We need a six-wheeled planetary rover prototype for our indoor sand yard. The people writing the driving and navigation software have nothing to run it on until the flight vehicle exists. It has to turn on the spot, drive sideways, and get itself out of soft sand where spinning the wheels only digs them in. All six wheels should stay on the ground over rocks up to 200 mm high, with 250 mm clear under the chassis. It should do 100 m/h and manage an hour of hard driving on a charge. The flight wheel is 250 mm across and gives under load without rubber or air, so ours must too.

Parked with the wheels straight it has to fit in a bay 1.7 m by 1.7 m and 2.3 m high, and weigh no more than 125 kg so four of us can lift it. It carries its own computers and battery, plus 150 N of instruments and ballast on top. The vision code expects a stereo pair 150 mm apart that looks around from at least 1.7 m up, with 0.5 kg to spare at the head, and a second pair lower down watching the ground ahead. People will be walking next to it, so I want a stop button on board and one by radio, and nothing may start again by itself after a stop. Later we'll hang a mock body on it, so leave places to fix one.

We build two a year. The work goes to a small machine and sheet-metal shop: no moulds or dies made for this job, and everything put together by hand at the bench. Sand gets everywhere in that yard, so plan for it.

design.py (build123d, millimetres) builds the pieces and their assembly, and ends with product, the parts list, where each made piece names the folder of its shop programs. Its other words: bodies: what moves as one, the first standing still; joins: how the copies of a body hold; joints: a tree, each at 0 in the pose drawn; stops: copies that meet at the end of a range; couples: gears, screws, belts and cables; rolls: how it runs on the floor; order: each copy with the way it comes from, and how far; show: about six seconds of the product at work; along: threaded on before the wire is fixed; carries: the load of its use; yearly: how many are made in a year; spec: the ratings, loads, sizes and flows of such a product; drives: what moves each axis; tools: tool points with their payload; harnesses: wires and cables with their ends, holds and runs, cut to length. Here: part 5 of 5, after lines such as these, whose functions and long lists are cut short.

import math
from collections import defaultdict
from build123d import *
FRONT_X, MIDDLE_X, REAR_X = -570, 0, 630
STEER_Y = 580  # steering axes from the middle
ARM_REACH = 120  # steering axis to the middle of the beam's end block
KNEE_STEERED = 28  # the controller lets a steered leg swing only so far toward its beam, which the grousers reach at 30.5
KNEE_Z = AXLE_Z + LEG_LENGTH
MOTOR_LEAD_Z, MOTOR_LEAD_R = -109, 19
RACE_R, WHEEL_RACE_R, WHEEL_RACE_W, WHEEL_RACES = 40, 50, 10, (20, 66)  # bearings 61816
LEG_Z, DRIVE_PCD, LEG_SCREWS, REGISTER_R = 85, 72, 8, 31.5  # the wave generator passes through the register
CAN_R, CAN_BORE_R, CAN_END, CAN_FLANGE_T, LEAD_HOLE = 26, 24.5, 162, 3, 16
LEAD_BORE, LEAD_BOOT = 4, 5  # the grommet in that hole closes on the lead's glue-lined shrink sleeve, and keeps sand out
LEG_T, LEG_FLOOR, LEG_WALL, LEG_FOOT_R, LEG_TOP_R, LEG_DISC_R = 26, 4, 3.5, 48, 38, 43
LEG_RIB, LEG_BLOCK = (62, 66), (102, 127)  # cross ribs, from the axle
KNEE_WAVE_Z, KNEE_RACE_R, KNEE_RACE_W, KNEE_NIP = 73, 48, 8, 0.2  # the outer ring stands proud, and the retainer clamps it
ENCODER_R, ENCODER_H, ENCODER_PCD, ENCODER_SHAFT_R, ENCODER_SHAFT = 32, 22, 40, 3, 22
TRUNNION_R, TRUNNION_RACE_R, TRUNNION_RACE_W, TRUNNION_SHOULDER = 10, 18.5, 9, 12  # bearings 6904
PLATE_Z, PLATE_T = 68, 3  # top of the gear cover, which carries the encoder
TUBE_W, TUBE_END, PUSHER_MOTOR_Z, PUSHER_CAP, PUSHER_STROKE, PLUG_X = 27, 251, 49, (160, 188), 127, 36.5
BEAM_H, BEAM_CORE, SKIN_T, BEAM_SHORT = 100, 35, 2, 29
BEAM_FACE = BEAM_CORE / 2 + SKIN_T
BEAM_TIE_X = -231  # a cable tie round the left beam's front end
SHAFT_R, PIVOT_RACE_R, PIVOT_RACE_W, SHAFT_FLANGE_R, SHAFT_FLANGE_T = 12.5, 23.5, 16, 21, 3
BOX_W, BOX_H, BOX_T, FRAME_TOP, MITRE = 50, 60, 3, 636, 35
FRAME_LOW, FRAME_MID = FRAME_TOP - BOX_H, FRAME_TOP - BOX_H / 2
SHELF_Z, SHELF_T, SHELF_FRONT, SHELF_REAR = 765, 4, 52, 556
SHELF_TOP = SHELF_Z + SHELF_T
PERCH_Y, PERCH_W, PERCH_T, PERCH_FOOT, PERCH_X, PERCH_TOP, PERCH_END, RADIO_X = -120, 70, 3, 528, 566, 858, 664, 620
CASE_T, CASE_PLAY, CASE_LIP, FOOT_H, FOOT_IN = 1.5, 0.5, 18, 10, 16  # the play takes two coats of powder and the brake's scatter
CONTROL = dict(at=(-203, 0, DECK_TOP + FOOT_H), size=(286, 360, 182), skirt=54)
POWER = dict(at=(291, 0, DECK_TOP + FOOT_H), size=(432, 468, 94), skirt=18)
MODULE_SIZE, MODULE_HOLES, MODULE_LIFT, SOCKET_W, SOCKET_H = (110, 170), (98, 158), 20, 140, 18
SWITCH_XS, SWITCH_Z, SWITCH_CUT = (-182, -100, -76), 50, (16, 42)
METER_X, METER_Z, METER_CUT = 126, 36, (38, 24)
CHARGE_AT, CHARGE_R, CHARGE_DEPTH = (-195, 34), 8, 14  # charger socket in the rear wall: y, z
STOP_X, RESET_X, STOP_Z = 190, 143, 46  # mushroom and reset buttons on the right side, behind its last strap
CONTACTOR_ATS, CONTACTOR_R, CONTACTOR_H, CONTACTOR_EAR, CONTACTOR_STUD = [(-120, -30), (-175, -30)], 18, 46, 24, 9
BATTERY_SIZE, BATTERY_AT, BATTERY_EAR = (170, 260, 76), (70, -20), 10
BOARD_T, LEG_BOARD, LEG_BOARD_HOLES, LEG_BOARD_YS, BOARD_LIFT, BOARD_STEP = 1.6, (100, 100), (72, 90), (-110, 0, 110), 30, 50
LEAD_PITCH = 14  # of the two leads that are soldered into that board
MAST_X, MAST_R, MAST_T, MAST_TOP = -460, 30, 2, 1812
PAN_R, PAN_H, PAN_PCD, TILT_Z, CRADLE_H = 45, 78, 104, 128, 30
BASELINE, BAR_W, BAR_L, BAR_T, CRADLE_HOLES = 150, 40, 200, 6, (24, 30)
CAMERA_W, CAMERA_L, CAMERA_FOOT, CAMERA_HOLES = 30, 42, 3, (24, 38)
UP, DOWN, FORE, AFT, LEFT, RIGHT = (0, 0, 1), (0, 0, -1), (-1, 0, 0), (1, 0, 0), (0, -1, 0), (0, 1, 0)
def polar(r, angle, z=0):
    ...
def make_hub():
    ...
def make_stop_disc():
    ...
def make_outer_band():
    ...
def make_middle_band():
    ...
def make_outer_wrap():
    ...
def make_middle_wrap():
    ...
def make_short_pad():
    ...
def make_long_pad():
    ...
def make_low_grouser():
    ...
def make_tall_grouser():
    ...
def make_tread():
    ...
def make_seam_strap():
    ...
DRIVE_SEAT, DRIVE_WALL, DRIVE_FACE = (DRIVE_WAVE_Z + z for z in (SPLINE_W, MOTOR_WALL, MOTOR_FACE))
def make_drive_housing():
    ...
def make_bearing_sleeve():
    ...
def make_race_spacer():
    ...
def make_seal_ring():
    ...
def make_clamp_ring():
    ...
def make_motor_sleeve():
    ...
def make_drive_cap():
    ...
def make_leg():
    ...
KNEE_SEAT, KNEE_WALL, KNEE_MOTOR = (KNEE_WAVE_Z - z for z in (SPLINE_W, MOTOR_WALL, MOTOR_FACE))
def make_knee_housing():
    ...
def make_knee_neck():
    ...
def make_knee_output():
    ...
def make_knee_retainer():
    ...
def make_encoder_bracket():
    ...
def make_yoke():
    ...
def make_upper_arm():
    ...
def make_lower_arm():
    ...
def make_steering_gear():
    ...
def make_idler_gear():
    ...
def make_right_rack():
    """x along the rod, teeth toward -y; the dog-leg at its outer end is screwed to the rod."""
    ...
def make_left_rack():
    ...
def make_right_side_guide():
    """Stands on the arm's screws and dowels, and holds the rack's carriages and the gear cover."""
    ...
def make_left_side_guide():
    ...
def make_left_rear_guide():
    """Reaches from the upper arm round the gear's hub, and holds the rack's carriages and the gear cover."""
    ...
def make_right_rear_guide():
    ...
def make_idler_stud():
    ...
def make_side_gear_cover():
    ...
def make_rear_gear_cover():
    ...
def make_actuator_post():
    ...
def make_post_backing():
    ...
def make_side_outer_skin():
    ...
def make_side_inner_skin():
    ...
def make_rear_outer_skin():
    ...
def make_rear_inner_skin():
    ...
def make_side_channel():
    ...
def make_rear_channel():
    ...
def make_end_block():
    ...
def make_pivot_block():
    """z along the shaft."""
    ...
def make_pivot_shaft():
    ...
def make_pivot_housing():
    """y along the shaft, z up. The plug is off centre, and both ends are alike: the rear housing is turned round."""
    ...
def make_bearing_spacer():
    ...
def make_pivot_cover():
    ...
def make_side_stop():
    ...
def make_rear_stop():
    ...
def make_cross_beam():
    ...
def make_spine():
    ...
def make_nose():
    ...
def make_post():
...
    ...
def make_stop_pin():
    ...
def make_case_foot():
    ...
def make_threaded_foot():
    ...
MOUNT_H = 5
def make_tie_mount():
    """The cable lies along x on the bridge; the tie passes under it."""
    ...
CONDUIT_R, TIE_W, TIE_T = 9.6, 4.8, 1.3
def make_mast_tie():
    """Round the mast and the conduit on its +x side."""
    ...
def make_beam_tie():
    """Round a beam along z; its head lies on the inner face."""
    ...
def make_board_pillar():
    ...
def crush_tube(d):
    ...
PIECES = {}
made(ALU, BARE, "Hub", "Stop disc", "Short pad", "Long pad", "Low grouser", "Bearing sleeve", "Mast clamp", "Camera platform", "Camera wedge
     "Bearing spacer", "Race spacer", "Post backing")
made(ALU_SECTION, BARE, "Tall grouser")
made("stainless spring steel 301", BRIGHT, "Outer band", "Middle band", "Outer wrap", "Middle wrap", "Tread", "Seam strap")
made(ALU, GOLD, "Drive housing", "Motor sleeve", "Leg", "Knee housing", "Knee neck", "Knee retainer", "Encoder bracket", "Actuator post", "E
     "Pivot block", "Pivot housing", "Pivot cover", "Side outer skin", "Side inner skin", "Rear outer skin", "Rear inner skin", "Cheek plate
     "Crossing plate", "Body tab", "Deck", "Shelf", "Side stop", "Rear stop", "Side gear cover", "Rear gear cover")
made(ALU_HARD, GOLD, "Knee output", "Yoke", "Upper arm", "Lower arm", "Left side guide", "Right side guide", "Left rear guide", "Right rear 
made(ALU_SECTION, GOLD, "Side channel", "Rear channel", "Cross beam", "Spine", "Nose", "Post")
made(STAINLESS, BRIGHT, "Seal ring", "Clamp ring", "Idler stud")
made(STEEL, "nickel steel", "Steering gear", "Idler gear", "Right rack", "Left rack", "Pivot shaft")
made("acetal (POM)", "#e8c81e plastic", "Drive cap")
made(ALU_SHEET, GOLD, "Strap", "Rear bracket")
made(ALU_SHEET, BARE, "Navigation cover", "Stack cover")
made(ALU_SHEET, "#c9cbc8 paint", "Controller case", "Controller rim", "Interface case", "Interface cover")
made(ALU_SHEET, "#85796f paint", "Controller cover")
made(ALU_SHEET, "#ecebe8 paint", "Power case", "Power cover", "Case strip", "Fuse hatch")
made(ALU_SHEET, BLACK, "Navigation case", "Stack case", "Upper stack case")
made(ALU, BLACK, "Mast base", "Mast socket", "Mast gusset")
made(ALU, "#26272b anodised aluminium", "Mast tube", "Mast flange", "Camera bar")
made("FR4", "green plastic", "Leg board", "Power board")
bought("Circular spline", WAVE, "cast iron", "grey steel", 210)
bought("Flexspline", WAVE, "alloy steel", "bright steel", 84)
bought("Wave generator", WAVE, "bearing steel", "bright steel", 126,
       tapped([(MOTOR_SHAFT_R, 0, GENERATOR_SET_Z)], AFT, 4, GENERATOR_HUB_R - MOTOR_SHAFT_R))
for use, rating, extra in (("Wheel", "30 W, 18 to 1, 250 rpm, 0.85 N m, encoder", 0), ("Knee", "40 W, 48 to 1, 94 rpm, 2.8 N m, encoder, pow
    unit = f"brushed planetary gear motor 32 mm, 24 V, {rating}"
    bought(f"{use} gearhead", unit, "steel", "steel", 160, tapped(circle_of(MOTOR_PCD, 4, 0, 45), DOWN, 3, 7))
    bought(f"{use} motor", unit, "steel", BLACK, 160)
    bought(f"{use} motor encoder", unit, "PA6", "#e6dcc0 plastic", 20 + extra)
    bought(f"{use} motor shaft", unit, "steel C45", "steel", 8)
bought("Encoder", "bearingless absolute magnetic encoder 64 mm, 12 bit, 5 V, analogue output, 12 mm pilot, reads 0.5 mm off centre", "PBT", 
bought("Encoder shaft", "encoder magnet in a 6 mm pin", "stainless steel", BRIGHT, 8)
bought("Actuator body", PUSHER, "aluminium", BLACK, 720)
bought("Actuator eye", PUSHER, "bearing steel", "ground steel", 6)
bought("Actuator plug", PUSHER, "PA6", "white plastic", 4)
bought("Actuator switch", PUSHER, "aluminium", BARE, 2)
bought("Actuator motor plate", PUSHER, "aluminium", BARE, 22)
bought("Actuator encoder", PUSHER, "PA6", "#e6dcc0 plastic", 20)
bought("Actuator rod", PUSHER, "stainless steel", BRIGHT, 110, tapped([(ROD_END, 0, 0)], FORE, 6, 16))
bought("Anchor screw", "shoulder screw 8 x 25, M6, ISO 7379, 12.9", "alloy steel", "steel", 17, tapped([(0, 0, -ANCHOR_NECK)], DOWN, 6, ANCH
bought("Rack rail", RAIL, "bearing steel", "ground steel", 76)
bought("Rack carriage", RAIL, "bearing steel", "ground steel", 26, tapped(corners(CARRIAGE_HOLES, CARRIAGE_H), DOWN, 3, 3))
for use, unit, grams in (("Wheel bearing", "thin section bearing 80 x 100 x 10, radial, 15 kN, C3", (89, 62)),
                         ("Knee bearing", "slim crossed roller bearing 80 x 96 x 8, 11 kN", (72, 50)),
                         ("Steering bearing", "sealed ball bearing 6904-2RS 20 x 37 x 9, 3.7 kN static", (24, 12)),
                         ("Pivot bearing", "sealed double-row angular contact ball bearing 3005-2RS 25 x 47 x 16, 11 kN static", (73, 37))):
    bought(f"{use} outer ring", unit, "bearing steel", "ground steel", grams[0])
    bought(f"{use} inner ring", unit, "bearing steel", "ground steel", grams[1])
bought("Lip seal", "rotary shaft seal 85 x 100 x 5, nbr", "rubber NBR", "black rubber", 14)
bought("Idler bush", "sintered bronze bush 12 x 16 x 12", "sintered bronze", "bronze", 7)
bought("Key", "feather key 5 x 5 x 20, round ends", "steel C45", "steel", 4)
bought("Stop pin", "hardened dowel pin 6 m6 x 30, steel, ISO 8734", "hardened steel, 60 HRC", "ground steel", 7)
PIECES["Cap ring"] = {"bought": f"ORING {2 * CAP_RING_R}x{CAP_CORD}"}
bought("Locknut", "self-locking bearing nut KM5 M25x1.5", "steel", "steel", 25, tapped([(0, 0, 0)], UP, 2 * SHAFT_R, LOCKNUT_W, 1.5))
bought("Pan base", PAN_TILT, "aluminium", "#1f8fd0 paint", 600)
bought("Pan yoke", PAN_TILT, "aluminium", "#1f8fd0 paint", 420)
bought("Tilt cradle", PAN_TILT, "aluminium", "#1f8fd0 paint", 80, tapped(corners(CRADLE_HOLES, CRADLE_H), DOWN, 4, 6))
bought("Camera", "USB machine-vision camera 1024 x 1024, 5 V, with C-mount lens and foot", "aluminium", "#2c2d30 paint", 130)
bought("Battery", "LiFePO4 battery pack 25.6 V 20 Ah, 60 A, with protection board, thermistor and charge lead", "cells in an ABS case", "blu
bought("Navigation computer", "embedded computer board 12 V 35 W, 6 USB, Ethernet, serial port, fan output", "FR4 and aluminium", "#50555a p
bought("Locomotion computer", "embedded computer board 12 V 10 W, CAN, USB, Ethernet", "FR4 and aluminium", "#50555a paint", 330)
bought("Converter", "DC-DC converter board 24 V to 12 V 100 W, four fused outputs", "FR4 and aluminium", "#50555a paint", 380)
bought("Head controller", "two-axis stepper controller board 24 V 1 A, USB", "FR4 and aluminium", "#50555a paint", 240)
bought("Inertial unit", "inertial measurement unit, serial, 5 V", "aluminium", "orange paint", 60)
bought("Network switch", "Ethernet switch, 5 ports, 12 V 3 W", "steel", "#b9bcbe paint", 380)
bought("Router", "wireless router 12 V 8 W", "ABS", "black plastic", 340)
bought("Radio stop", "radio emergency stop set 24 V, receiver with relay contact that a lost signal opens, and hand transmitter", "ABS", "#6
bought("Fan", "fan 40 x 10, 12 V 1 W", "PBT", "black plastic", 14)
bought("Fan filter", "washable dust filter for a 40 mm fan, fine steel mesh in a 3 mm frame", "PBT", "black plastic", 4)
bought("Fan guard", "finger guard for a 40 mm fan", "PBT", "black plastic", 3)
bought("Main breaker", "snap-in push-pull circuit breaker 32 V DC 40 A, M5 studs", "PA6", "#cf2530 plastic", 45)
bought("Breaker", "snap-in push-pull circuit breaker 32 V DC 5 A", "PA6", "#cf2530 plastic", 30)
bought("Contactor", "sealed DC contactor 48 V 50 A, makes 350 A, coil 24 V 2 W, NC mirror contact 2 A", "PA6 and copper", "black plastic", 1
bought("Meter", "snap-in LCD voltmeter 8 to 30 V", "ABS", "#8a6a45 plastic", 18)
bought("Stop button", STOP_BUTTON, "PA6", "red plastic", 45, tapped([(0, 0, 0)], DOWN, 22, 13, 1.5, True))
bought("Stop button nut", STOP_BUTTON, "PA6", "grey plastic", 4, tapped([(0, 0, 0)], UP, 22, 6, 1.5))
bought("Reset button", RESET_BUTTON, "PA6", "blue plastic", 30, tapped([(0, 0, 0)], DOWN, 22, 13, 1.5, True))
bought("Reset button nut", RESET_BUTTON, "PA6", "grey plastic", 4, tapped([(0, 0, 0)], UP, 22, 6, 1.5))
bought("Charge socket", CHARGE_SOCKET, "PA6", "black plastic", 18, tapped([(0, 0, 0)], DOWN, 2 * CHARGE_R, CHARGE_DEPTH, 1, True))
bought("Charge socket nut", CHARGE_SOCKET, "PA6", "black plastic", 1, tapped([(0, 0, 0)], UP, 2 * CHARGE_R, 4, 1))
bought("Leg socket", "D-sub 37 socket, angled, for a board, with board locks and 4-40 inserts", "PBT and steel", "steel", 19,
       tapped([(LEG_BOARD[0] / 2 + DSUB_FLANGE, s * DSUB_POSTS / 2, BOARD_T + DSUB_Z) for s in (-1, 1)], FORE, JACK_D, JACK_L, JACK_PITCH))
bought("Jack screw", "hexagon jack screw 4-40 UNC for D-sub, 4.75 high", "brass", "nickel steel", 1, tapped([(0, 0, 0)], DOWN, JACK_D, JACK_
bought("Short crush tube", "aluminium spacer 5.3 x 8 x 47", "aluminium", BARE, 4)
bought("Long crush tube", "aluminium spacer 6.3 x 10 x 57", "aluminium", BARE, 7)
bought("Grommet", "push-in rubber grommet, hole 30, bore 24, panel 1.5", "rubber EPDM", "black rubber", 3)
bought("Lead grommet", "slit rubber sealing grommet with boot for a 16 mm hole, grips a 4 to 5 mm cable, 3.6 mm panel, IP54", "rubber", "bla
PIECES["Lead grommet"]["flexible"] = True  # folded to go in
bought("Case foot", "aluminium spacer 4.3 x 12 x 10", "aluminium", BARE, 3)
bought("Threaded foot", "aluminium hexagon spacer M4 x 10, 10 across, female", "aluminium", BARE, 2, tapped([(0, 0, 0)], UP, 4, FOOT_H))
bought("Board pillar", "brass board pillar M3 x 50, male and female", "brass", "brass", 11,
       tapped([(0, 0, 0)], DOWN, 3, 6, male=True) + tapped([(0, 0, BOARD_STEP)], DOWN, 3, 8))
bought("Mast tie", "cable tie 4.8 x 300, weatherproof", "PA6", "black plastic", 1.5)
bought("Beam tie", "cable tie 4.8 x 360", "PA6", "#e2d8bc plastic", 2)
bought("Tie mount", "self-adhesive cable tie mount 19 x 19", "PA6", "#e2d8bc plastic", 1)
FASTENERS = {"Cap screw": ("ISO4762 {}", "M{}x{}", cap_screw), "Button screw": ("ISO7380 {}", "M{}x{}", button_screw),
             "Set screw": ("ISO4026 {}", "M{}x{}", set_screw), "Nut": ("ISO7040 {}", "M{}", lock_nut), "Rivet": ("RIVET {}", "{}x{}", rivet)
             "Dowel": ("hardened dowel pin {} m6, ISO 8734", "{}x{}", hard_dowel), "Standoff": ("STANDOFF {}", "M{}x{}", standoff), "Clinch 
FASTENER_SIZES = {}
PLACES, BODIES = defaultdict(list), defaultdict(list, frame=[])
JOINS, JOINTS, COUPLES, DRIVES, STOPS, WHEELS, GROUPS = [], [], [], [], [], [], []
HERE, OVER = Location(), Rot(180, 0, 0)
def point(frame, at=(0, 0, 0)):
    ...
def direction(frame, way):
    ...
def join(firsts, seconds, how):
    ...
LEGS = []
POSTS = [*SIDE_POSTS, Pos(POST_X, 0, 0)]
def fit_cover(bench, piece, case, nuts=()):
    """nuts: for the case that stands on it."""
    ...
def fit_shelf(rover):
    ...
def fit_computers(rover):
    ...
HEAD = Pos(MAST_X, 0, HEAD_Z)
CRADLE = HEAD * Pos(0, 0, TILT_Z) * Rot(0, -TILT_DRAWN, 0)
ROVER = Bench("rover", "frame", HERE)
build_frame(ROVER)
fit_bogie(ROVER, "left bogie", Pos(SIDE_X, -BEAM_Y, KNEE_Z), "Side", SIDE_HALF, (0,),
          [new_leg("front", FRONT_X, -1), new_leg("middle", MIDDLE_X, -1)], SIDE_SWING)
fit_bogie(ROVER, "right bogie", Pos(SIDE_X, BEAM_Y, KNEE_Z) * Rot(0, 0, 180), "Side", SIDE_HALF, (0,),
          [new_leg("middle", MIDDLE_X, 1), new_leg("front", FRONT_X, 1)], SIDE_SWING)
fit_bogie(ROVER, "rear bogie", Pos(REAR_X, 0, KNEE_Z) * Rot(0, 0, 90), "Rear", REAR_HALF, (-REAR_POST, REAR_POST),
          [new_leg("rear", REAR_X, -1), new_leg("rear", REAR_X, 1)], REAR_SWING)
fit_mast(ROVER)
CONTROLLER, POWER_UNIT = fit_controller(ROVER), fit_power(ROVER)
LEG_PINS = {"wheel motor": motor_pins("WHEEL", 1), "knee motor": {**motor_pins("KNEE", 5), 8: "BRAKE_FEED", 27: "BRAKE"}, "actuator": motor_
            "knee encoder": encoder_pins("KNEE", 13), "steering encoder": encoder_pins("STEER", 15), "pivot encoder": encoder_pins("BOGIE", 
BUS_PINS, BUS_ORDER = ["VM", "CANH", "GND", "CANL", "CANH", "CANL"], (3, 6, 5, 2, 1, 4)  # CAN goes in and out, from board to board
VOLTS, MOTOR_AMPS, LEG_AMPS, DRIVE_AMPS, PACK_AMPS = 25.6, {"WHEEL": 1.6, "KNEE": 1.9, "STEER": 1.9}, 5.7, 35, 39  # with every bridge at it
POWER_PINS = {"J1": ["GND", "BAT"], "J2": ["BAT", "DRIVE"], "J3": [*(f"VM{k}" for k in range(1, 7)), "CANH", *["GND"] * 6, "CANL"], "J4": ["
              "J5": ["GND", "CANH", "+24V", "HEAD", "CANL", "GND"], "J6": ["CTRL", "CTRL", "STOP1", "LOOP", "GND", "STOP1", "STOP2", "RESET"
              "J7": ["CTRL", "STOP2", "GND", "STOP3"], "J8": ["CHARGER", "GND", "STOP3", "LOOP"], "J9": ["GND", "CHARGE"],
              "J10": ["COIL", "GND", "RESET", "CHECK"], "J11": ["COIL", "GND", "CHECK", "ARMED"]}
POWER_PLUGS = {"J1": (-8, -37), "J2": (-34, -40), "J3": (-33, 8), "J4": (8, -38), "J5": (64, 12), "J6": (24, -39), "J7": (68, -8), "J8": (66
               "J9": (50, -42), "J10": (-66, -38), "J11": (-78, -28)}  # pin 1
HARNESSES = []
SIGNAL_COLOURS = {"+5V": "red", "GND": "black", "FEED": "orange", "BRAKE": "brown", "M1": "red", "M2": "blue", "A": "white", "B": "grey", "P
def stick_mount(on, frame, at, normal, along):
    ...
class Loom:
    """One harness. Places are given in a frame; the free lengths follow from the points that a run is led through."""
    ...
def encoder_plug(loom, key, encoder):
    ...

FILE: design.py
def wire_leg(trunk, leg, way, board):
    """Two cables of the bogie's trunk end in a plug, tied to the beam toward its -x or +x end. The leg's own harness goes on in free loops
    round the steering axis and the knee; on the bench it plugs straight into a leg board."""
    station, beam, lug, side, inward = leg["station"], leg["beam"], leg["lug"], leg["loop"], leg["inward"]
    loom, tail = (Loom(f"{leg['name']} {what}".capitalize()) for what in ("leg", "wheel lead"))
    at = lambda x, y, z: point(station, (side * x, y, z))
    knee = loom.end("knee motor", leg["knee motor"], "Micro-Fit 2x4", leg["knee"], (side * MOTOR_LEAD_R, 0, KNEE_MOTOR + MOTOR_LEAD_Z), (side, 0, 0), 8, UP)
    actuator = loom.end("actuator", leg["actuator"], "Micro-Fit 2x3", lug, (PUSHER_CAP[1] - 10, inward * MOTOR_LEAD_R, PUSHER_MOTOR_Z), (0, inward, 0), 8, AFT)
    knee_angle, steering_angle = (encoder_plug(loom, what, leg[what]) for what in ("knee encoder", "steering encoder"))
    wheel = loom.pair("wheel motor", tail, leg["leg"], "Micro-Fit 2x3", leg["axle"], (0, LEG_RIB[1], LEG_Z + LEG_T + 4), RIGHT, 8, AFT)
    boot = tail.hold("boot", leg["axle"], (0, CAN_R + LEAD_BOOT - 1, DRIVE_FACE - MOTOR_LEAD_Z), RIGHT, by=leg["grommet"])
    tail.run(tail.end("motor", leg["wheel motor"], "lead", leg["axle"], (0, MOTOR_LEAD_R, DRIVE_FACE - MOTOR_LEAD_Z), RIGHT), boot, cover="shrink", slack=0)
    tail.run(boot, wheel, cover="twisted")
    for pin, net in enumerate(LEG_PINS["wheel motor"].values(), 1):
        size, amps = ("AWG22", MOTOR_AMPS["WHEEL"]) if pin < 3 else ("AWG26", 0.1)
        tail.wire(net, f"motor.{pin}", f"{wheel}.{pin}", f"{size} {SIGNAL_COLOURS[net.split('_')[-1]]}", amps)
    mount, place = stick_mount(leg["skin"], beam, (way * 170, BEAM_FACE, 0), RIGHT, (way, 0, 0))
    root = loom.pair(f"{leg['name']} beam", trunk, mount, "D-sub 37", place, (0, 0, MOUNT_H + 7.5), AFT, 34, RIGHT, keyed="coding pins")
    top = loom.mount("top", leg["steering encoder"][0], station, (0, 0, PLATE_Z + PLATE_T + ENCODER_H + 3), UP, RIGHT, 8)
    shin = loom.mount("shin", leg["leg"], leg["axle"], (side * 6, sum(LEG_BLOCK) / 2, LEG_Z + LEG_T), UP, polar(1, 90 - 25 * side), 5)
    inner = point(beam.inverse(), trunk.spots["post"][0])[1]
    trunk.run("post", point(beam, (way * 30, inner + 14, 58)), point(beam, (way * 68, inner - 16, -14)), root)
    if leg["rear"]:
        tube = loom.mount("tube", leg["tube"], lug, (150, inward * TUBE_W / 2, 0), (0, inward, 0), AFT, 8)
        fork = loom.mount("fork", leg["skin"], beam, (way * 330, BEAM_FACE, 0), RIGHT, AFT, 10.5)
        loom.run(root, fork)
        loom.run(fork, at(32, 190, 50), tube)
        loom.run(fork, at(55, 170, 60), at(40, 115, 135), actuator)
        loom.run(fork, at(95, 165, -15), at(170, 90, -34), at(105, 52, -8), knee, cover="twisted")
        loom.run(tube, at(45, 65, 92), at(65, 20, 84), steering_angle)
    else:
        tube = loom.mount("tube", leg["tube"], lug, (225, 0, TUBE_W / 2), UP, RIGHT, 8)
        fork = loom.mount("fork", leg["end"], station, (0, ARM_REACH + BEAM_CORE / 2, 0), RIGHT, AFT, 4)
        loom.run(root, fork, cover="twisted")
        loom.run(root, at(-48, 172, 48), at(-50, 164, 105), tube)
        loom.run(root, at(-55, 178, 40), at(-85, 184, 116), actuator)
        loom.run(fork, at(88, 148, -16), at(158, 104, -45), at(100, 57, -15), knee, cover="twisted")
        loom.run(tube, at(-68, 60, 103), at(-65, 12, 84), steering_angle)
    loom.run(tube, top)
    loom.run(top, at(-25, -75, 105), at(-85, -150, 60), at(-75, -177, 8), knee_angle)
    loom.run(top, at(30, -75, 100), at(100 if leg["name"].startswith("front") else 130 if leg["rear"] else 115, -135, 20), at(65, -140, -58), shin)
    loom.run(shin, wheel)
    motors, signals = [], []
    for what in ("wheel motor", "knee motor", "actuator", "knee encoder", "steering encoder"):
        connect(loom, root, what)
        for pin, net in LEG_PINS[what].items():
            (motors if "_M" in net else signals).append(cable_core(net, pin, pin))
    trunk.cable("6x0.5 red PTFE twisted pair robot cable", board, root, motors)
    trunk.cable("20x0.09 white screened PTFE robot cable", board, root, signals)


def cable_core(net, first, second):
    return net, first, second, SIGNAL_COLOURS[net.split("_")[-1]], MOTOR_AMPS[net.split("_")[0]] if "_M" in net else 0.15


def connect(loom, plug, what):
    """Motor leads are a twisted pair of their own; signals run in a screened cable, its screen on the D-sub's hood."""
    cores = [cable_core(net, pin, k) for k, (pin, net) in enumerate(LEG_PINS[what].items(), 1)]
    motor, signals = [c for c in cores if "_M" in c[0]], [c for c in cores if "_M" not in c[0]]
    if what == "knee motor":  # single wires, twisted by hand: this loop is the tightest
        for net, pin, k, colour, amps in motor:
            loom.wire(net, f"{plug}.{pin}", f"{what}.{k}", f"AWG20 flex {colour}", amps)
    elif motor:
        loom.cable("2x0.5 red PTFE twisted pair robot cable", plug, what, motor, d=3.2)
    loom.cable(f"{len(signals)}x0.09 white screened PTFE robot cable", plug, what, signals, d={3: 3, 4: 3.2, 6: 3.5}[len(signals)])


def wire_bogie(number, boards):
    legs = LEGS[2 * number - 2:2 * number]
    loom, post = Loom(legs[0]["bogie"].capitalize()), POSTS[number - 1]
    plugs = [loom.end(leg["name"], f"Leg socket-{board}", "D-sub 37", PLACES["Leg socket"][board - 1], (LEG_BOARD[0] / 2 + DSUB_NOSE, 0, BOARD_T + DSUB_Z), AFT, 34, RIGHT,
                      keyed="coding pins") for leg, board in zip(legs, boards)]
    loom.hold("post", post, (-BOX_W / 2 - 9.5, 0, KNEE_Z + 150), UP, tie=f"Post-{number}")
    if legs[0]["rear"]:
        loom.hold("join", HERE, (38, -62, 668), (0, -0.3, -1))
        ties = [loom.mount(f"spine {x}", "Spine-1", HERE, (x, -BOX_W / 2, FRAME_TOP - 17), LEFT, AFT, 16) for x in (135, 270, 400)]
        loom.run(plugs[0], (18, -25, 700), "join")
        loom.run(plugs[1], (30, -30, 728), "join")
        loom.run("join", (70, -55, 618), ties[0], cover="braid")
        loom.run(ties[0], ties[1], cover="braid")
        loom.run(ties[1], ties[2], cover="braid")
        loom.run(ties[2], (480, -42, 580), "post", cover="braid")
    else:
        side = -legs[0]["hand"]
        at = lambda x, y, z: (x, side * y, z)
        loom.mount("join", "Shelf-1", HERE, at(SHELF_FRONT + 11, 222, SHELF_TOP), UP, at(0.6, 1, 0), 16)
        loom.mount("deck", "Deck-1", HERE, at(-130, 162, FRAME_TOP), DOWN, AFT, 17)
        loom.mount("corner", "Cross beam-1", post, (-100, 0, FRAME_LOW), DOWN, AFT, 16)
        loom.run(plugs[0], at(18, 118, 725), at(25, 165, 775), "join", cover="ties")
        loom.run(plugs[1], at(12, 130, 760), at(32, 178, 780), "join", cover="ties")
        loom.run("join", at(55, 280, 768), at(-10, 285, 705), at(-25, 225, 622), at(-70, 170, 615), "deck", cover="braid")
        loom.run("deck", at(-235, 225, 585), "corner", cover="braid")
        loom.run("corner", point(post, (-52, 0, FRAME_LOW - 33)), "post", cover="braid")
    for leg, way, plug in zip(legs, (-1, 1), plugs):
        wire_leg(loom, leg, way, plug)
    loom.run("post", encoder_plug(loom, "pivot encoder", legs[0]["pivot encoder"]))
    connect(loom, plugs[0], "pivot encoder")


def power_plug(loom, ref, **words):
    x, y = POWER_PLUGS[ref]
    if ref == "J1":  # the rover's only XT90, lying at the board's edge
        return loom.socket(ref, "Power board", 1, ref, (x - 5.5, y - 25, BOARD_T + 5), LEFT, 20)
    if ref == "J2":  # the contactors' leads are soldered through the board, so that no plug can feed DRIVE past them
        return loom.socket(ref, "Power board", 1, ref, (x - LEAD_PITCH / 2, y, BOARD_T), UP, 2)
    pitch, high, stands = (3, 8.4, 8) if ref in ("J6", "J7") else (7.5, 7, 3) if ref in ("J10", "J11") else (4.2, 11.8, 11)
    return loom.socket(ref, "Power board", 1, ref, (x + pitch * (len(POWER_PINS[ref]) - 2) / 4, y - 2, BOARD_T + high), UP, stands, **words)


def in_case(*at):
    return point(POWER_UNIT.frame, at)


def on_floor(loom, key, x, y, along, bundle):
    return loom.mount(key, "Power case-1", POWER_UNIT.frame, (x, y, CASE_T), UP, along, bundle)


def pin_for_pin(nets, amps=(0.1,) * 4):
    return [(net, k, k, colour, load) for k, (net, colour, load) in enumerate(zip(nets, ("red", "black", "white", "brown"), amps), 1)]


def wire_supply():
    """The heavy wires: pack, main breaker and contactors; and the charger's way into the pack."""
    case, heavy = POWER_UNIT.frame, "6 mm2 silicone red"
    battery = Loom("Battery")
    battery.end("pack", "Battery-1", "lead", case, (BATTERY_AT[0] - BATTERY_SIZE[0] / 2, -135, 40), FORE)
    for key, s in (("line", -1), ("load", 1)):
        battery.end(key, "Main breaker-1", "ring M5", PLACES["Main breaker"][0], (0, s * BREAKER_TAB, -BREAKER_DEPTH - STUD_SEAT), AFT, 11, DOWN)
    battery.run("pack", on_floor(battery, "plus", -105, -145, AFT, 5.5))
    battery.run("plus", in_case(-140, -172, 24), "line")
    battery.run("pack", in_case(-62, -108, 34), on_floor(battery, "pair", -78, -20, RIGHT, 10))
    battery.run("load", in_case(-138, -170, 55), on_floor(battery, "switched", -100, -90, (0.4, 1, 0), 5.5))
    battery.run("switched", "pair")
    battery.run("pair", power_plug(battery, "J1"))
    battery.wire("PACK", "pack.1", "line.1", heavy, PACK_AMPS)
    battery.wire("BAT", "load.1", "J1.2", heavy, PACK_AMPS)
    battery.wire("GND", "pack.2", "J1.1", "6 mm2 silicone black", PACK_AMPS)

    def stud(loom, number, s, out):
        return loom.end(f"K{number}", f"Contactor-{number}", "ring M5", PLACES["Contactor"][number - 1], (s * CONTACTOR_STUD, 0, CONTACTOR_H + STUD_SEAT), out, 11, UP)

    feed, link = Loom("Contactors"), Loom("Contactor link")
    feed.run(power_plug(feed, "J2"), in_case(-106, 112, 58), in_case(-108, 86, 28), on_floor(feed, "floor", -110, 55, RIGHT, 10))
    feed.run("floor", in_case(-110, 28, 25), in_case(-111, 2, 50), stud(feed, 1, 1, RIGHT))
    feed.run("floor", in_case(-145, 16, 32), stud(feed, 2, -1, RIGHT))
    feed.wire("BAT", "J2.1", "K1.1", heavy, DRIVE_AMPS)
    feed.wire("DRIVE", "J2.2", "K2.1", heavy, DRIVE_AMPS)
    link.run(stud(link, 1, -1, LEFT), in_case(-147.5, -70, 53), stud(link, 2, 1, LEFT))
    link.wire("LINK", "K1.1", "K2.1", heavy, DRIVE_AMPS)
    for number, ref in ((1, "J10"), (2, "J11")):
        coil = Loom(f"Contactor {number} coil")
        coil.end("coil", f"Contactor-{number}", "lead", PLACES["Contactor"][number - 1], (0, CONTACTOR_R, 12), RIGHT)
        coil.run("coil", on_floor(coil, "floor", -108 - 26 * number, 80, RIGHT, 4))
        coil.run("floor", in_case(-112 - 18 * number, 116, 46), power_plug(coil, ref, keyed="either way round"))
        coil.cable("4x0.25 cable", "coil", ref, pin_for_pin(POWER_PINS[ref]), d=4)

    charge, pack = Loom("Charge"), Loom("Charge lead")
    charge.end("socket", "Charge socket-1", "solder", case, (POWER["size"][0] / 2 - CHARGE_DEPTH, *CHARGE_AT), FORE, row=RIGHT, pitch=3.5)
    charge.run(power_plug(charge, "J8"), in_case(25, 145, 62), in_case(60, 138, 32), on_floor(charge, "side", 115, 128, AFT, 5.5))
    charge.run("side", in_case(165, 112, 10), on_floor(charge, "corner", 178, 60, RIGHT, 5.5))
    charge.run("corner", on_floor(charge, "rear", 178, -110, RIGHT, 5.5))
    charge.run("rear", in_case(168, -172, 22), "socket")
    charge.cable("4x0.75 cable", "J8", "socket", pin_for_pin(POWER_PINS["J8"], (5, 5, 0.3, 0.3)), d=5.5)
    pack.end("pack", "Battery-1", "lead", case, (BATTERY_AT[0] - BATTERY_SIZE[0] / 2, 80, 62), FORE)
    pack.run("pack", in_case(-30, 100, 72), in_case(-19, 124, 68), power_plug(pack, "J9"), cover="twisted")
    for pin, (net, colour) in enumerate(zip(POWER_PINS["J9"], ("black", "red")), 1):
        pack.wire(net, f"pack.{pin}", f"J9.{pin}", f"AWG18 {colour}", 5)


def wire_panel():
    case, wall = POWER_UNIT.frame, POWER["size"][1] / 2

    def tabs(loom, number, tie):
        for key, s in (("line", -1), ("load", 1)):
            loom.run(tie, loom.end(key, f"Breaker-{number}", "spade 6.3", PLACES["Breaker"][number - 1], (0, s * BREAKER_TAB, -BREAKER_DEPTH), DOWN, 12))

    switch = Loom("Computer switch")
    switch.run(power_plug(switch, "J4"), in_case(-57, 112, 58), in_case(-57, 80, 25), on_floor(switch, "far", -57, 40, RIGHT, 4.8), cover="twisted")
    switch.run("far", on_floor(switch, "near", -57, -70, RIGHT, 4.8), cover="twisted")
    tabs(switch, 1, "near")
    for pin, (tab, net) in enumerate(zip(("line", "load"), POWER_PINS["J4"]), 1):
        switch.wire(net, f"J4.{pin}", f"{tab}.1", "AWG18 red", 3)

    panel = Loom("Panel")
    panel.run(power_plug(panel, "J6"), in_case(-38, 112, 54), in_case(-37, 85, 25), on_floor(panel, "far", -36, 40, RIGHT, 4), cover="twisted")
    panel.run("far", on_floor(panel, "near", -36, -100, RIGHT, 4), cover="twisted")
    tabs(panel, 2, "near")
    panel.run("near", in_case(-25, -160, 10), on_floor(panel, "side", 40, -180, AFT, 3), cover="twisted")
    panel.run("side", in_case(110, -185, 25), panel.end("meter", "Meter-1", "lead", case, (METER_X, METER_DEPTH - wall, METER_Z), RIGHT), cover="twisted")
    panel.run("J6", in_case(-28, 142, 70), in_case(10, 128, 68), panel.mount("pack", "Battery-1", case, (50, BATTERY_AT[1] + BATTERY_SIZE[1] / 2, 62), RIGHT, AFT, 4), cover="twisted")
    panel.run("pack", panel.mount("buttons", "Battery-1", case, (115, BATTERY_AT[1] + BATTERY_SIZE[1] / 2, 62), RIGHT, AFT, 4), cover="twisted")
    for key, x in (("stop", STOP_X), ("reset", RESET_X)):
        panel.run("buttons", panel.end(key, f"{key.capitalize()} button-1", "ferrule", case, (x, wall - STOP_DEPTH, STOP_Z), LEFT, 6, AFT, pitch=8), cover="twisted")
    for pin, (net, stop) in enumerate(zip(POWER_PINS["J6"], ("meter.1", "line.1", "stop.1", "reset.1", "meter.2", "load.1", "stop.2", "reset.2")), 1):
        panel.wire(net, f"J6.{pin}", stop, "AWG22 black" if net == "GND" else "AWG22 orange", 0.3)


def can_pair(loom, start, start_pins, stop, stop_pins):
    loom.cable("2x0.22 twisted pair cable", start, stop, zip(("CANH", "CANL"), start_pins, stop_pins, ("yellow", "green"), (0.05, 0.05)), d=3)


def wire_bus():
    """A fused pair to each leg board, and CAN from one to the next; it parts between the two cases."""
    out, bus, box = Loom("Drive feed"), Loom("Drive bus"), CONTROLLER.frame
    pair = out.pair("pair", bus, None, "Mini-Fit 2x7", box, (CONTROL["size"][0] / 2 + 65, *CONTROL_INLET), AFT, 11, UP, fitted_in_place=True)
    out.run(power_plug(out, "J3"), in_case(-105, 155, 76), in_case(-160, 80, 62), in_case(-POWER["size"][0] / 2, *POWER_OUTLET), pair, cover="ties")
    bus.mount("floor", "Controller case-1", box, (-25, CONTROL_INLET[0], CASE_T), UP, AFT, 12.5)
    bus.run(pair, *(point(box, (x, *CONTROL_INLET)) for x in (CONTROL["size"][0] / 2, LEG_BOARD_X - 30)), "floor", cover="ties")
    before = pair, (7, 14)
    can_pair(out, "J3", before[1], *before)
    for board in BUS_ORDER:
        place = PLACES["Leg board"][board - 1]
        plug = bus.socket(f"board {board}", "Leg board", board, "J2", (-LEG_BOARD[0] / 2, BUS_PLUG_Y, BOARD_T + 5.9), FORE, 11, keyed="same pins")
        _, y, z = point(box.inverse() * place, (0, BUS_PLUG_Y, 0))
        bus.run("floor", point(box, (-75, (y + CONTROL_INLET[0]) / 2 - 20 * (board == 2), z / 2 + 15)), plug, cover="twisted")
        for loom, start, stop, net, pins in ((out, "J3", pair, f"VM{board}", (board, board + 7)), (bus, pair, plug, f"VM{board}>VM", (1, 3))):
            loom.cable("2x1 red PTFE twisted pair cable", start, stop, [(net, board, pins[0], "red", LEG_AMPS), ("GND", board + 7, pins[1], "blue", LEG_AMPS)], d=4.2)
        can_pair(bus, *before, plug, (2, 4))
        before = plug, (5, 6)

def wire_cases():
    """All that is laid before the covers of the controller and the power unit go on. Two harnesses go on, to the rear bracket and to the shelf."""
    wire_supply()
    wire_panel()
    wire_bus()
    radio, shelf = Loom("Radio stop"), Loom("Shelf")
    for key, at, along in (("side", (55, 85), (1, -1, 0)), ("middle", (110, -10), (0.3, -1, 0)), ("rear", (138, -115), (0.7, -1, 0))):
        radio.mount(key, "Battery-1", POWER_UNIT.frame, (*at, CASE_T + BATTERY_SIZE[2]), UP, along, 4.8)
    radio.run(power_plug(radio, "J7"), in_case(10, 152, 70), in_case(25, 120, 85), "side")
    radio.run("side", "middle")
    radio.run("middle", "rear")
    shelf.run(power_plug(shelf, "J5"), in_case(25, 182, 66), in_case(52, 178, 30), on_floor(shelf, "floor", 115, 162, (1, -0.3, 0), 8), cover="braid")
    for harness in HARNESSES:
        harness["after"] = ROVER.steps[-1]["put"][0]
    return radio, shelf


def module_socket(loom, key, module, by, y, stands, **words):
    """A socket in the row of one of the bought boards, or in the front of the switch or the router; y in the product's frame."""
    reach, z = {"Network switch": (-SWITCH_SIZE[0] / 2, SWITCH_SIZE[2] / 2), "Router": (-ROUTER_SIZE[0] / 2, ROUTER_SIZE[2] / 2)}.get(
        module, (MODULE_SIZE[0] / 2, BOARD_T + SOCKET_H / 2))
    x, _, z = point(PLACES[module][0], (reach, 0, z))
    return loom.end(key, f"{module}-1", by, HERE, (x, y, z), direction(PLACES[module][0], (math.copysign(1, reach), 0, 0)), stands, RIGHT, **words)


def wire_shelf(radio, shelf):
    later, back = {"after": "Router-1"}, POWER["size"][0] / 2
    radio.end("receiver", "Radio stop-1", "M8 4", HERE, (RADIO_X, PERCH_Y, PERCH_TOP), DOWN, 30, **later)
    radio.run("rear", in_case(175, -146, 62), point(POWER_UNIT.frame, (back, *RADIO_OUTLET)), (565, -142, 722), (608, -126, 785), "receiver")
    radio.cable("4x0.25 cable", "J7", "receiver", pin_for_pin(POWER_PINS["J7"]))

    shelf.mount("top", "Shelf-1", HERE, (415, 61, SHELF_TOP), UP, AFT, 8.5, **later)
    shelf.hold("fork", HERE, (350, 20, 800), (0, -1, 0.3), **later)
    shelf.run("floor", point(POWER_UNIT.frame, (back, *SHELF_OUTLET)), (540, 122, 730), (505, 95, 775), "top", cover="braid")
    shelf.run("top", (365, 50, 787), "fork", cover="braid")
    shelf.run("fork", (355, -10, 802), module_socket(shelf, "converter", "Converter", "pluggable 5.08 2", -22, 10, **later))
    shelf.run("fork", (342, -10, 802), module_socket(shelf, "head", "Head controller", "pluggable 3.81 2", -22, 10, **later))
    shelf.run("fork", (342, -20, 838), module_socket(shelf, "can", "Locomotion computer", "pluggable 3.81 3", -30, 10, **later))
    shelf.cable("2x0.75 PTFE cable", "J5", "converter", [("+24V", 3, 1, "red", 3), ("GND", 6, 2, "black", 3)], d=3.8)
    shelf.cable("2x0.5 PTFE cable", "J5", "head", [("HEAD", 4, 1, "red", 1), ("GND", 1, 2, "black", 1)], d=3.2)
    shelf.cable("2x0.22 screened twisted pair cable", "J5", "can", [("CANH", 2, 1, "yellow", 0.05), ("CANL", 5, 2, "green", 0.05)])

    for unit, by, stands, start, stop, amps, through in (("Navigation computer", "pluggable 3.81 2", 10, -105, -105, 3, (325, -105, 842)),
                                                         ("Locomotion computer", "pluggable 3.81 2", 10, -118, -118, 0.9, (347, -118, 834)),
                                                         ("Network switch", "barrel", 24, -131, -165, 0.3, (335, -148, 860)),
                                                         ("Router", "barrel", 24, -144, -178, 0.7, (320, -168, 876))):
        feed = Loom(f"{unit} supply")
        feed.run(module_socket(feed, "a", "Converter", "pluggable 3.81 2", start, 10, keyed="same pins"), through, module_socket(feed, "b", unit, by, stop, stands))
        feed.cable("2x0.5 cable", "a", "b", [("+12V", 1, 1, "red", amps), ("GND", 2, 2, "black", amps)])
    for unit, start, stop, through in (("Navigation computer", -85, -85, (324, -85, 888)), ("Locomotion computer", -42, -62, (345, -52, 895)), ("Router", -108, -152, (348, -129, 935))):
        patch = Loom(f"{unit} network")
        patch.run(module_socket(patch, "a", "Network switch", "RJ45", start, 22, keyed="any port"), through, module_socket(patch, "b", unit, "RJ45", stop, 22))
        patch.cable("Cat6", "a", "b", d=4)
    link = Loom("Head controller link")
    link.run(module_socket(link, "a", "Navigation computer", "USB-A", -64, 24, keyed="any port"), (335, -68, 850), (356, -72, 822), module_socket(link, "b", "Head controller", "USB-B", -72, 24))
    link.cable("USB cable", "a", "b", d=4, amps=0.1)

    # Fan and inertial unit hang on the navigation computer, by way of the air duct: they run whenever it does.
    case, board = PLACES["Interface case"][0], PLACES["Navigation computer"][0]
    for unit, at, out, header, through, nets in (
            ("Inertial unit", (IMU_SIZE[0] / 2, 0, 12), AFT, MODULE_HEADERS[0], [(-8, -10, 40), (-30, -25, 66), (-62, -38, 78), (-50, -50, 104)], ("+5V", "GND", "TX", "RX")),
            ("Fan", (0, 0, 0), DOWN, MODULE_HEADERS[1], [(60, -95, 43), (20, -34, 56), (18, -70, 67), (18, -95, 80), (18, -80, 102)], ("+12V", "GND"))):
        lead = Loom(unit)
        lead.words["after"] = "@navigation computer"
        lead.run(lead.end("a", f"{unit}-1", "lead", PLACES[unit][0], at, out), *(point(case, p) for p in through),
                 lead.end("b", "Navigation computer-1", f"JST PH {len(nets)}", board, header, UP, 2.4, AFT))
        lead.cable(f"{len(nets)}x0.14 cable", "a", "b", pin_for_pin(nets), d=3)


def tie_round(piece, on, place, body="frame"):
    tie = ROVER.copy(piece, place, body)
    ROVER.steps.append({"put": [tie], "in_place": "tied"})
    join([tie], [on], "tie")
    return tie


def wire_mast():
    """The loop below the head gives the cameras' leads what pan and tilt ask."""
    loom, lid = Loom("Mast"), CONTROL["at"][2] + CONTROL["size"][2]
    camera = lambda loom, number: loom.end(f"camera {number}", f"Camera-{number}", "micro USB", PLACES["Camera"][number - 1], (CAMERA_L / 2, 0, CAMERA_Z), AFT, 20, RIGHT)
    loom.hold("join", HERE, (298, 60, 852), RIGHT)
    deck = [loom.mount(f"shelf {x}", "Shelf-1", HERE, (x, 110, SHELF_TOP), UP, AFT, 13) for x in (205, 70)]
    deck += [loom.mount(f"lid {x}", "Controller cover-1", HERE, (-x, y, lid), UP, AFT, 13) for x, y in ((80, 65), (175, 30), (270, 0))]
    ties = []
    for z in range(1010, 1600, 140):
        tie = tie_round("Mast tie", "Mast tube-1", Pos(MAST_X, 0, z))
        ties.append(loom.hold(f"mast {z}", HERE, (MAST_X + MAST_R + CONDUIT_R, 0, z), UP, by=tie))
    loom.hold("fork", HEAD, (180, -12, -60), (-0.4, 0, 1))
    loom.mount("bar", "Camera bar-1", CRADLE, (0, 0, CRADLE_H + BAR_T), UP, AFT, 7)
    loom.run("join", (278, 110, 820), deck[0], cover="braid")
    for start, stop in zip(deck, deck[1:]):
        loom.run(start, stop, cover="braid")
    loom.run(deck[-1], (-352, 0, 885), ties[0], cover="braid")
    for start, stop in zip(ties, ties[1:]):
        loom.run(start, stop, cover="conduit 14")
    loom.run(ties[-1], (-380, -6, 1630), (-310, -12, 1645), (-272, -12, 1700), "fork", cover="conduit 14")
    loom.run(ties[-1], (-380, 8, 1632), (-305, 12, 1650), (-270, 12, 1720), (-310, 10, 1840), (-365, 4, 1955), "bar", cover="spiral")
    loom.run(module_socket(loom, "controller", "Head controller", "Micro-Fit 2x6", 5, 8), (336, 5, 826), (310, 22, 850), "join")
    loom.run("fork", loom.end("pan-tilt", "Pan base-1", "D-sub 15", HEAD, (PAN_R + 8, 0, 17), AFT, 34, RIGHT))
    coils = [(f"{axis}_{coil}", 0.6) for axis in ("PAN", "TILT") for coil in ("A1", "A2", "B1", "B2")] + [(net, 0.02) for net in ("+5V", "GND", "PAN_HOME", "TILT_HOME")]
    colours = "white brown green yellow grey pink blue violet red black orange tan".split()
    loom.cable("12x0.14 cable", "controller", "pan-tilt", [(net, k, k, colour, amps) for k, ((net, amps), colour) in enumerate(zip(coils, colours), 1)])
    for number in (1, 2, 3, 4):
        side, y = (-1) ** number, 18 * number - 58
        port = module_socket(loom, f"port {number}", "Navigation computer", "USB-A", y, 24, keyed="any port")
        loom.run(port, (300 - 2 * number, y + 22, 856), "join")
        stop = camera(loom, number)
        if number < 3:
            loom.run(deck[-1], (-325, side * 45, 868), (-300, side * 75, 925), (-330, side * 75, 970), stop)
        else:
            loom.run("bar", *(point(CRADLE, (x, side * y, CRADLE_H + z)) for x, y, z in ((-24, 18, 18), (0, 38, 28), (50, 42, 30), (70, 60, 25))), stop)
        loom.cable("USB cable" if number < 3 else "USB robot cable", port, stop, d=4 if number < 3 else 3.5, amps=0.4)


RADIO_LOOM, SHELF_LOOM = wire_cases()
fit_cover(CONTROLLER, "Controller cover", CONTROL)
fit_cover(POWER_UNIT, "Power cover", POWER)
fit_shelf(ROVER)
fit_computers(ROVER)
wire_shelf(RADIO_LOOM, SHELF_LOOM)
wire_bogie(1, (1, 4))
wire_bogie(2, (3, 6))
wire_bogie(3, (2, 5))
wire_mast()
tie_round("Beam tie", "Side outer skin-1", LEGS[0]["beam"] * Pos(BEAM_TIE_X, 0, 0) * Rot(0, 90, 0), "left bogie")


def placed(piece, shape=None):
    if shape is None:
        kind, sizes = FASTENER_SIZES[piece]
        shape = FASTENERS[kind][2](*sizes)
    return [place * shape for place in PLACES[piece]]


if __name__ == "__main__":
    assembly = Compound(children=[
        *placed("Hub", make_hub()),  # Hub
        *placed("Stop disc", make_stop_disc()),  # Stop disc
        *placed("Short pad", make_short_pad()),  # Short pad
        *placed("Long pad", make_long_pad()),  # Long pad
        *placed("Low grouser", make_low_grouser()),  # Low grouser
        *placed("Bearing sleeve", make_bearing_sleeve()),  # Bearing sleeve
        *placed("Mast clamp", make_mast_clamp()),  # Mast clamp
        *placed("Camera platform", make_camera_platform()),  # Camera platform
        *placed("Camera wedge", make_camera_wedge()),  # Camera wedge
        *placed("Bearing spacer", make_bearing_spacer()),  # Bearing spacer
        *placed("Race spacer", make_race_spacer()),  # Race spacer
        *placed("Post backing", make_post_backing()),  # Post backing
        *placed("Tall grouser", make_tall_grouser()),  # Tall grouser
        *placed("Outer band", make_outer_band()),  # Outer band
        *placed("Middle band", make_middle_band()),  # Middle band
        *placed("Outer wrap", make_outer_wrap()),  # Outer wrap
        *placed("Middle wrap", make_middle_wrap()),  # Middle wrap
        *placed("Tread", make_tread()),  # Tread
        *placed("Seam strap", make_seam_strap()),  # Seam strap
        *placed("Drive housing", make_drive_housing()),  # Drive housing
        *placed("Motor sleeve", make_motor_sleeve()),  # Motor sleeve
        *placed("Leg", make_leg()),  # Leg
        *placed("Knee housing", make_knee_housing()),  # Knee housing
        *placed("Knee neck", make_knee_neck()),  # Knee neck
        *placed("Knee retainer", make_knee_retainer()),  # Knee retainer
        *placed("Encoder bracket", make_encoder_bracket()),  # Encoder bracket
        *placed("Side gear cover", make_side_gear_cover()),  # Side gear cover
        *placed("Rear gear cover", make_rear_gear_cover()),  # Rear gear cover
        *placed("Actuator post", make_actuator_post()),  # Actuator post
        *placed("End block", make_end_block()),  # End block
        *placed("Pivot block", make_pivot_block()),  # Pivot block
        *placed("Pivot housing", make_pivot_housing()),  # Pivot housing
        *placed("Pivot cover", make_pivot_cover()),  # Pivot cover
        *placed("Side outer skin", make_side_outer_skin()),  # Side outer skin
        *placed("Side inner skin", make_side_inner_skin()),  # Side inner skin
        *placed("Rear outer skin", make_rear_outer_skin()),  # Rear outer skin
        *placed("Rear inner skin", make_rear_inner_skin()),  # Rear inner skin
        *placed("Cheek plate", make_cheek_plate()),  # Cheek plate
        *placed("Crossing plate", make_crossing_plate()),  # Crossing plate
        *placed("Body tab", make_body_tab()),  # Body tab
        *placed("Deck", make_deck()),  # Deck
        *placed("Shelf", make_shelf()),  # Shelf
        *placed("Side stop", make_side_stop()),  # Side stop
        *placed("Rear stop", make_rear_stop()),  # Rear stop
        *placed("Knee output", make_knee_output()),  # Knee output
        *placed("Yoke", make_yoke()),  # Yoke
        *placed("Upper arm", make_upper_arm()),  # Upper arm
        *placed("Lower arm", make_lower_arm()),  # Lower arm
        *placed("Left side guide", make_left_side_guide()),  # Left side guide
        *placed("Right side guide", make_right_side_guide()),  # Right side guide
        *placed("Left rear guide", make_left_rear_guide()),  # Left rear guide
        *placed("Right rear guide", make_right_rear_guide()),  # Right rear guide
        *placed("Side channel", make_side_channel()),  # Side channel
        *placed("Rear channel", make_rear_channel()),  # Rear channel
        *placed("Cross beam", make_cross_beam()),  # Cross beam
        *placed("Spine", make_spine()),  # Spine
        *placed("Nose", make_nose()),  # Nose
        *placed("Post", make_post()),  # Post
        *placed("Seal ring", make_seal_ring()),  # Seal ring
        *placed("Clamp ring", make_clamp_ring()),  # Clamp ring
        *placed("Idler stud", make_idler_stud()),  # Idler stud
        *placed("Steering gear", make_steering_gear()),  # Steering gear
        *placed("Idler gear", make_idler_gear()),  # Idler gear
        *placed("Right rack", make_right_rack()),  # Right rack
        *placed("Left rack", make_left_rack()),  # Left rack
        *placed("Pivot shaft", make_pivot_shaft()),  # Pivot shaft
        *placed("Drive cap", make_drive_cap()),  # Drive cap
        *placed("Strap", make_strap()),  # Strap
        *placed("Rear bracket", make_rear_bracket()),  # Rear bracket
        *placed("Navigation cover", make_navigation_cover()),  # Navigation cover
        *placed("Stack cover", make_stack_cover()),  # Stack cover
        *placed("Controller case", make_controller_case()),  # Controller case
        *placed("Controller rim", make_controller_rim()),  # Controller rim
        *placed("Interface case", make_interface_case()),  # Interface case
        *placed("Interface cover", make_interface_cover()),  # Interface cover
        *placed("Controller cover", make_controller_cover()),  # Controller cover
        *placed("Power case", make_power_case()),  # Power case
        *placed("Power cover", make_power_cover()),  # Power cover
        *placed("Case strip", make_case_strip()),  # Case strip
        *placed("Fuse hatch", make_fuse_hatch()),  # Fuse hatch
        *placed("Navigation case", make_navigation_case()),  # Navigation case
        *placed("Stack case", make_stack_case()),  # Stack case
        *placed("Upper stack case", make_upper_stack_case()),  # Upper stack case
        *placed("Mast base", make_mast_base()),  # Mast base
        *placed("Mast socket", make_mast_socket()),  # Mast socket
        *placed("Mast gusset", make_mast_gusset()),  # Mast gusset
        *placed("Mast tube", make_mast_tube()),  # Mast tube
        *placed("Mast flange", make_mast_flange()),  # Mast flange
        *placed("Camera bar", make_camera_bar()),  # Camera bar
        *placed("Leg board", make_leg_board()),  # Leg board
        *placed("Power board", make_power_board()),  # Power board
        *placed("Circular spline", make_circular_spline()),  # Circular spline
        *placed("Flexspline", make_flexspline()),  # Flexspline
        *placed("Wave generator", make_wave_generator()),  # Wave generator
        *placed("Wheel gearhead", make_gearhead()),  # Wheel gearhead
        *placed("Wheel motor", make_motor_can()),  # Wheel motor
        *placed("Wheel motor encoder", make_motor_encoder()),  # Wheel motor encoder
        *placed("Wheel motor shaft", make_motor_shaft()),  # Wheel motor shaft
        *placed("Knee gearhead", make_gearhead()),  # Knee gearhead
        *placed("Knee motor", make_motor_can()),  # Knee motor
        *placed("Knee motor encoder", make_motor_encoder()),  # Knee motor encoder
        *placed("Knee motor shaft", make_motor_shaft()),  # Knee motor shaft
        *placed("Encoder", make_encoder()),  # Encoder
        *placed("Encoder shaft", make_encoder_shaft()),  # Encoder shaft
        *placed("Actuator body", make_actuator_body()),  # Actuator body
        *placed("Actuator eye", make_actuator_eye()),  # Actuator eye
        *placed("Actuator plug", make_actuator_plug()),  # Actuator plug
        *placed("Actuator switch", make_actuator_switch()),  # Actuator switch
        *placed("Actuator motor plate", make_actuator_motor_plate()),  # Actuator motor plate
        *placed("Actuator encoder", make_actuator_encoder()),  # Actuator encoder
        *placed("Actuator rod", make_actuator_rod()),  # Actuator rod
        *placed("Anchor screw", make_anchor_screw()),  # Anchor screw
        *placed("Rack rail", make_rack_rail()),  # Rack rail
        *placed("Rack carriage", make_rack_carriage()),  # Rack carriage
        *placed("Wheel bearing outer ring", race(RACE_R, WHEEL_RACE_R, WHEEL_RACE_W, True)),  # Wheel bearing outer ring
        *placed("Wheel bearing inner ring", race(RACE_R, WHEEL_RACE_R, WHEEL_RACE_W, False)),  # Wheel bearing inner ring
        *placed("Knee bearing outer ring", race(RACE_R, KNEE_RACE_R, KNEE_RACE_W, True)),  # Knee bearing outer ring
        *placed("Knee bearing inner ring", race(RACE_R, KNEE_RACE_R, KNEE_RACE_W, False)),  # Knee bearing inner ring
        *placed("Steering bearing outer ring", race(TRUNNION_R, TRUNNION_RACE_R, TRUNNION_RACE_W, True)),  # Steering bearing outer ring
        *placed("Steering bearing inner ring", race(TRUNNION_R, TRUNNION_RACE_R, TRUNNION_RACE_W, False)),  # Steering bearing inner ring
        *placed("Pivot bearing outer ring", race(SHAFT_R, PIVOT_RACE_R, PIVOT_RACE_W, True)),  # Pivot bearing outer ring
        *placed("Pivot bearing inner ring", race(SHAFT_R, PIVOT_RACE_R, PIVOT_RACE_W, False)),  # Pivot bearing inner ring
        *placed("Lip seal", make_lip_seal()),  # Lip seal
        *placed("Idler bush", make_idler_bush()),  # Idler bush
        *placed("Key", make_key()),  # Key
        *placed("Stop pin", make_stop_pin()),  # Stop pin
        *placed("Cap ring", make_cap_ring()),  # Cap ring
        *placed("Locknut", make_locknut()),  # Locknut
        *placed("Pan base", make_pan_base()),  # Pan base
        *placed("Pan yoke", make_pan_yoke()),  # Pan yoke
        *placed("Tilt cradle", make_tilt_cradle()),  # Tilt cradle
        *placed("Camera", make_camera()),  # Camera
        *placed("Battery", make_battery()),  # Battery
        *placed("Navigation computer", electronics_module(50)),  # Navigation computer
        *placed("Locomotion computer", electronics_module(25)),  # Locomotion computer
        *placed("Converter", electronics_module(32)),  # Converter
        *placed("Head controller", electronics_module(16)),  # Head controller
        *placed("Inertial unit", make_inertial_unit()),  # Inertial unit
        *placed("Network switch", desk_unit(SWITCH_SIZE, (6, 10, 14, 18, 22))),  # Network switch
        *placed("Router", desk_unit(ROUTER_SIZE)),  # Router
        *placed("Radio stop", make_radio_stop()),  # Radio stop
        *placed("Fan", make_fan()),  # Fan
        *placed("Fan filter", make_fan_filter()),  # Fan filter
        *placed("Fan guard", make_fan_guard()),  # Fan guard
        *placed("Contactor", make_contactor()),  # Contactor
        *placed("Breaker", panel_unit(SWITCH_CUT, BREAKER_DEPTH, True)),  # Breaker
        *placed("Main breaker", panel_unit(SWITCH_CUT, BREAKER_DEPTH, True, True)),  # Main breaker
        *placed("Meter", panel_unit(METER_CUT, METER_DEPTH, False)),  # Meter
        *placed("Stop button", make_stop_button()),  # Stop button
        *placed("Stop button nut", make_stop_button_nut()),  # Stop button nut
        *placed("Reset button", make_reset_button()),  # Reset button
        *placed("Reset button nut", make_stop_button_nut()),  # Reset button nut
        *placed("Charge socket", make_charge_socket()),  # Charge socket
        *placed("Charge socket nut", make_charge_socket_nut()),  # Charge socket nut
        *placed("Leg socket", make_leg_socket()),  # Leg socket
        *placed("Jack screw", make_jack_screw()),  # Jack screw
        *placed("Short crush tube", crush_tube(5)),  # Short crush tube
        *placed("Long crush tube", crush_tube(6)),  # Long crush tube
        *placed("Grommet", make_grommet()),  # Grommet
        *placed("Lead grommet", make_lead_grommet()),  # Lead grommet
        *placed("Case foot", make_case_foot()),  # Case foot
        *placed("Threaded foot", make_threaded_foot()),  # Threaded foot
        *placed("Board pillar", make_board_pillar()),  # Board pillar
        *placed("Mast tie", make_mast_tie()),  # Mast tie
        *placed("Beam tie", make_beam_tie()),  # Beam tie
        *placed("Tie mount", make_tie_mount()),  # Tie mount
        *placed("Button screw M3x6"),  # Button screw M3x6
        *placed("Button screw M3x8"),  # Button screw M3x8
        *placed("Button screw M3x20"),  # Button screw M3x20
        *placed("Button screw M3x25"),  # Button screw M3x25
        *placed("Button screw M4x6"),  # Button screw M4x6
        *placed("Button screw M4x8"),  # Button screw M4x8
        *placed("Button screw M4x16"),  # Button screw M4x16
        *placed("Button screw M6x12"),  # Button screw M6x12
        *placed("Button screw M6x25"),  # Button screw M6x25
        *placed("Cap screw M3x8"),  # Cap screw M3x8
        *placed("Cap screw M3x12"),  # Cap screw M3x12
        *placed("Cap screw M3x16"),  # Cap screw M3x16
        *placed("Cap screw M3x20"),  # Cap screw M3x20
        *placed("Cap screw M4x6"),  # Cap screw M4x6
        *placed("Cap screw M4x10"),  # Cap screw M4x10
        *placed("Cap screw M4x12"),  # Cap screw M4x12
        *placed("Cap screw M4x16"),  # Cap screw M4x16
        *placed("Cap screw M4x20"),  # Cap screw M4x20
        *placed("Cap screw M4x25"),  # Cap screw M4x25
        *placed("Cap screw M5x12"),  # Cap screw M5x12
        *placed("Cap screw M5x16"),  # Cap screw M5x16
        *placed("Cap screw M5x25"),  # Cap screw M5x25
        *placed("Cap screw M5x30"),  # Cap screw M5x30
        *placed("Cap screw M5x35"),  # Cap screw M5x35
        *placed("Cap screw M5x60"),  # Cap screw M5x60
        *placed("Cap screw M5x65"),  # Cap screw M5x65
        *placed("Cap screw M6x20"),  # Cap screw M6x20
        *placed("Cap screw M6x25"),  # Cap screw M6x25
        *placed("Cap screw M6x30"),  # Cap screw M6x30
        *placed("Cap screw M6x45"),  # Cap screw M6x45
        *placed("Cap screw M6x80"),  # Cap screw M6x80
        *placed("Clinch nut M3"),  # Clinch nut M3
        *placed("Clinch nut M4"),  # Clinch nut M4
        *placed("Dowel 4x12"),  # Dowel 4x12
        *placed("Dowel 5x12"),  # Dowel 5x12
        *placed("Dowel 5x20"),  # Dowel 5x20
        *placed("Dowel 8x16"),  # Dowel 8x16
        *placed("Dowel 8x24"),  # Dowel 8x24
        *placed("Dowel 8x32"),  # Dowel 8x32
        *placed("Dowel 10x70"),  # Dowel 10x70
        *placed("Dowel 12x60"),  # Dowel 12x60
        *placed("Nut M5"),  # Nut M5
        *placed("Nut M6"),  # Nut M6
        *placed("Rivet 2.5x2.36"),  # Rivet 2.5x2.36
        *placed("Rivet 2.5x3.16"),  # Rivet 2.5x3.16
        *placed("Rivet 2.5x5.06"),  # Rivet 2.5x5.06
        *placed("Rivet 2.5x8.83"),  # Rivet 2.5x8.83
        *placed("Rivet 2.5x9.31"),  # Rivet 2.5x9.31
        *placed("Rivet 2.5x10.01"),  # Rivet 2.5x10.01
        *placed("Rivet 3x4"),  # Rivet 3x4
        *placed("Set screw M3x4"),  # Set screw M3x4
        *placed("Set screw M4x6"),  # Set screw M4x6
        *placed("Set screw M4x8"),  # Set screw M4x8
        *placed("Standoff M3x20"),  # Standoff M3x20
        *placed("Standoff M3x30"),  # Standoff M3x30
    ])


def every(axis, values):
    """A value for each leg's axis: front left, middle left, middle right, front right, rear left, rear right."""
    return {f"{leg['name']} {axis}": value for leg, value in zip(LEGS, values)}


FRONT_TOE, REAR_TOE = (round(math.degrees(math.atan2(abs(x - MIDDLE_X), STEER_Y))) for x in (FRONT_X, REAR_X))

product = {
    "name": "Six-wheeled Mars rover breadboard",
    "yearly": 2,
    "pieces": PIECES,
    "bodies": dict(BODIES),
    "joins": JOINS,
    "joints": JOINTS,
    "stops": STOPS,
    "couples": COUPLES,
    "drives": DRIVES,
    "tools": [{"on": "Camera bar-1", "at": point(CRADLE, (0, 0, CRADLE_H + BAR_T + CAMERA_Z)), "payload_kg": 0.5}],
    "rolls": {"along": FORE, "wheels": WHEELS},
    "carries": [{"on": ["Shelf-1"], "newtons": 150}],  # further instruments and ballast
    "harnesses": HARNESSES,
    "order": GROUPS + ROVER.steps,
    "show": [
        {"move": {"pan": 70, "tilt": -25}, "seconds": 0.6},
        {"move": {"pan": -70}, "seconds": 0.7},
        {"move": {"pan": 0, "tilt": 0, "roll": 500}, "seconds": 1.3},
        {"move": every("knee", (-45, 0, 0, -45, 45, 0)), "seconds": 0.6},
        {"move": {"left bogie": -7, "right bogie": 7, "rear bogie": -5}, "seconds": 0.4},
        {"move": {"left bogie": 0, "right bogie": 0, "rear bogie": 0}, "seconds": 0.4},
        {"move": every("knee", [0] * 6), "seconds": 0.5},
        {"move": every("steering", (-FRONT_TOE, 0, 0, FRONT_TOE, REAR_TOE, -REAR_TOE)), "seconds": 0.8},
        {"move": {**every("steering", (-90, 90, -90, 90, 90, -90)), "pan": 90}, "seconds": 0.9},
        {"move": every("knee", (KNEE_STEERED, 0, KNEE_STEERED, 0, -KNEE_STEERED, 0)), "seconds": 0.4},
    ],
    "spec": {"grams": 103000, "volts": VOLTS, "size": [1462, 1544, None]},
}
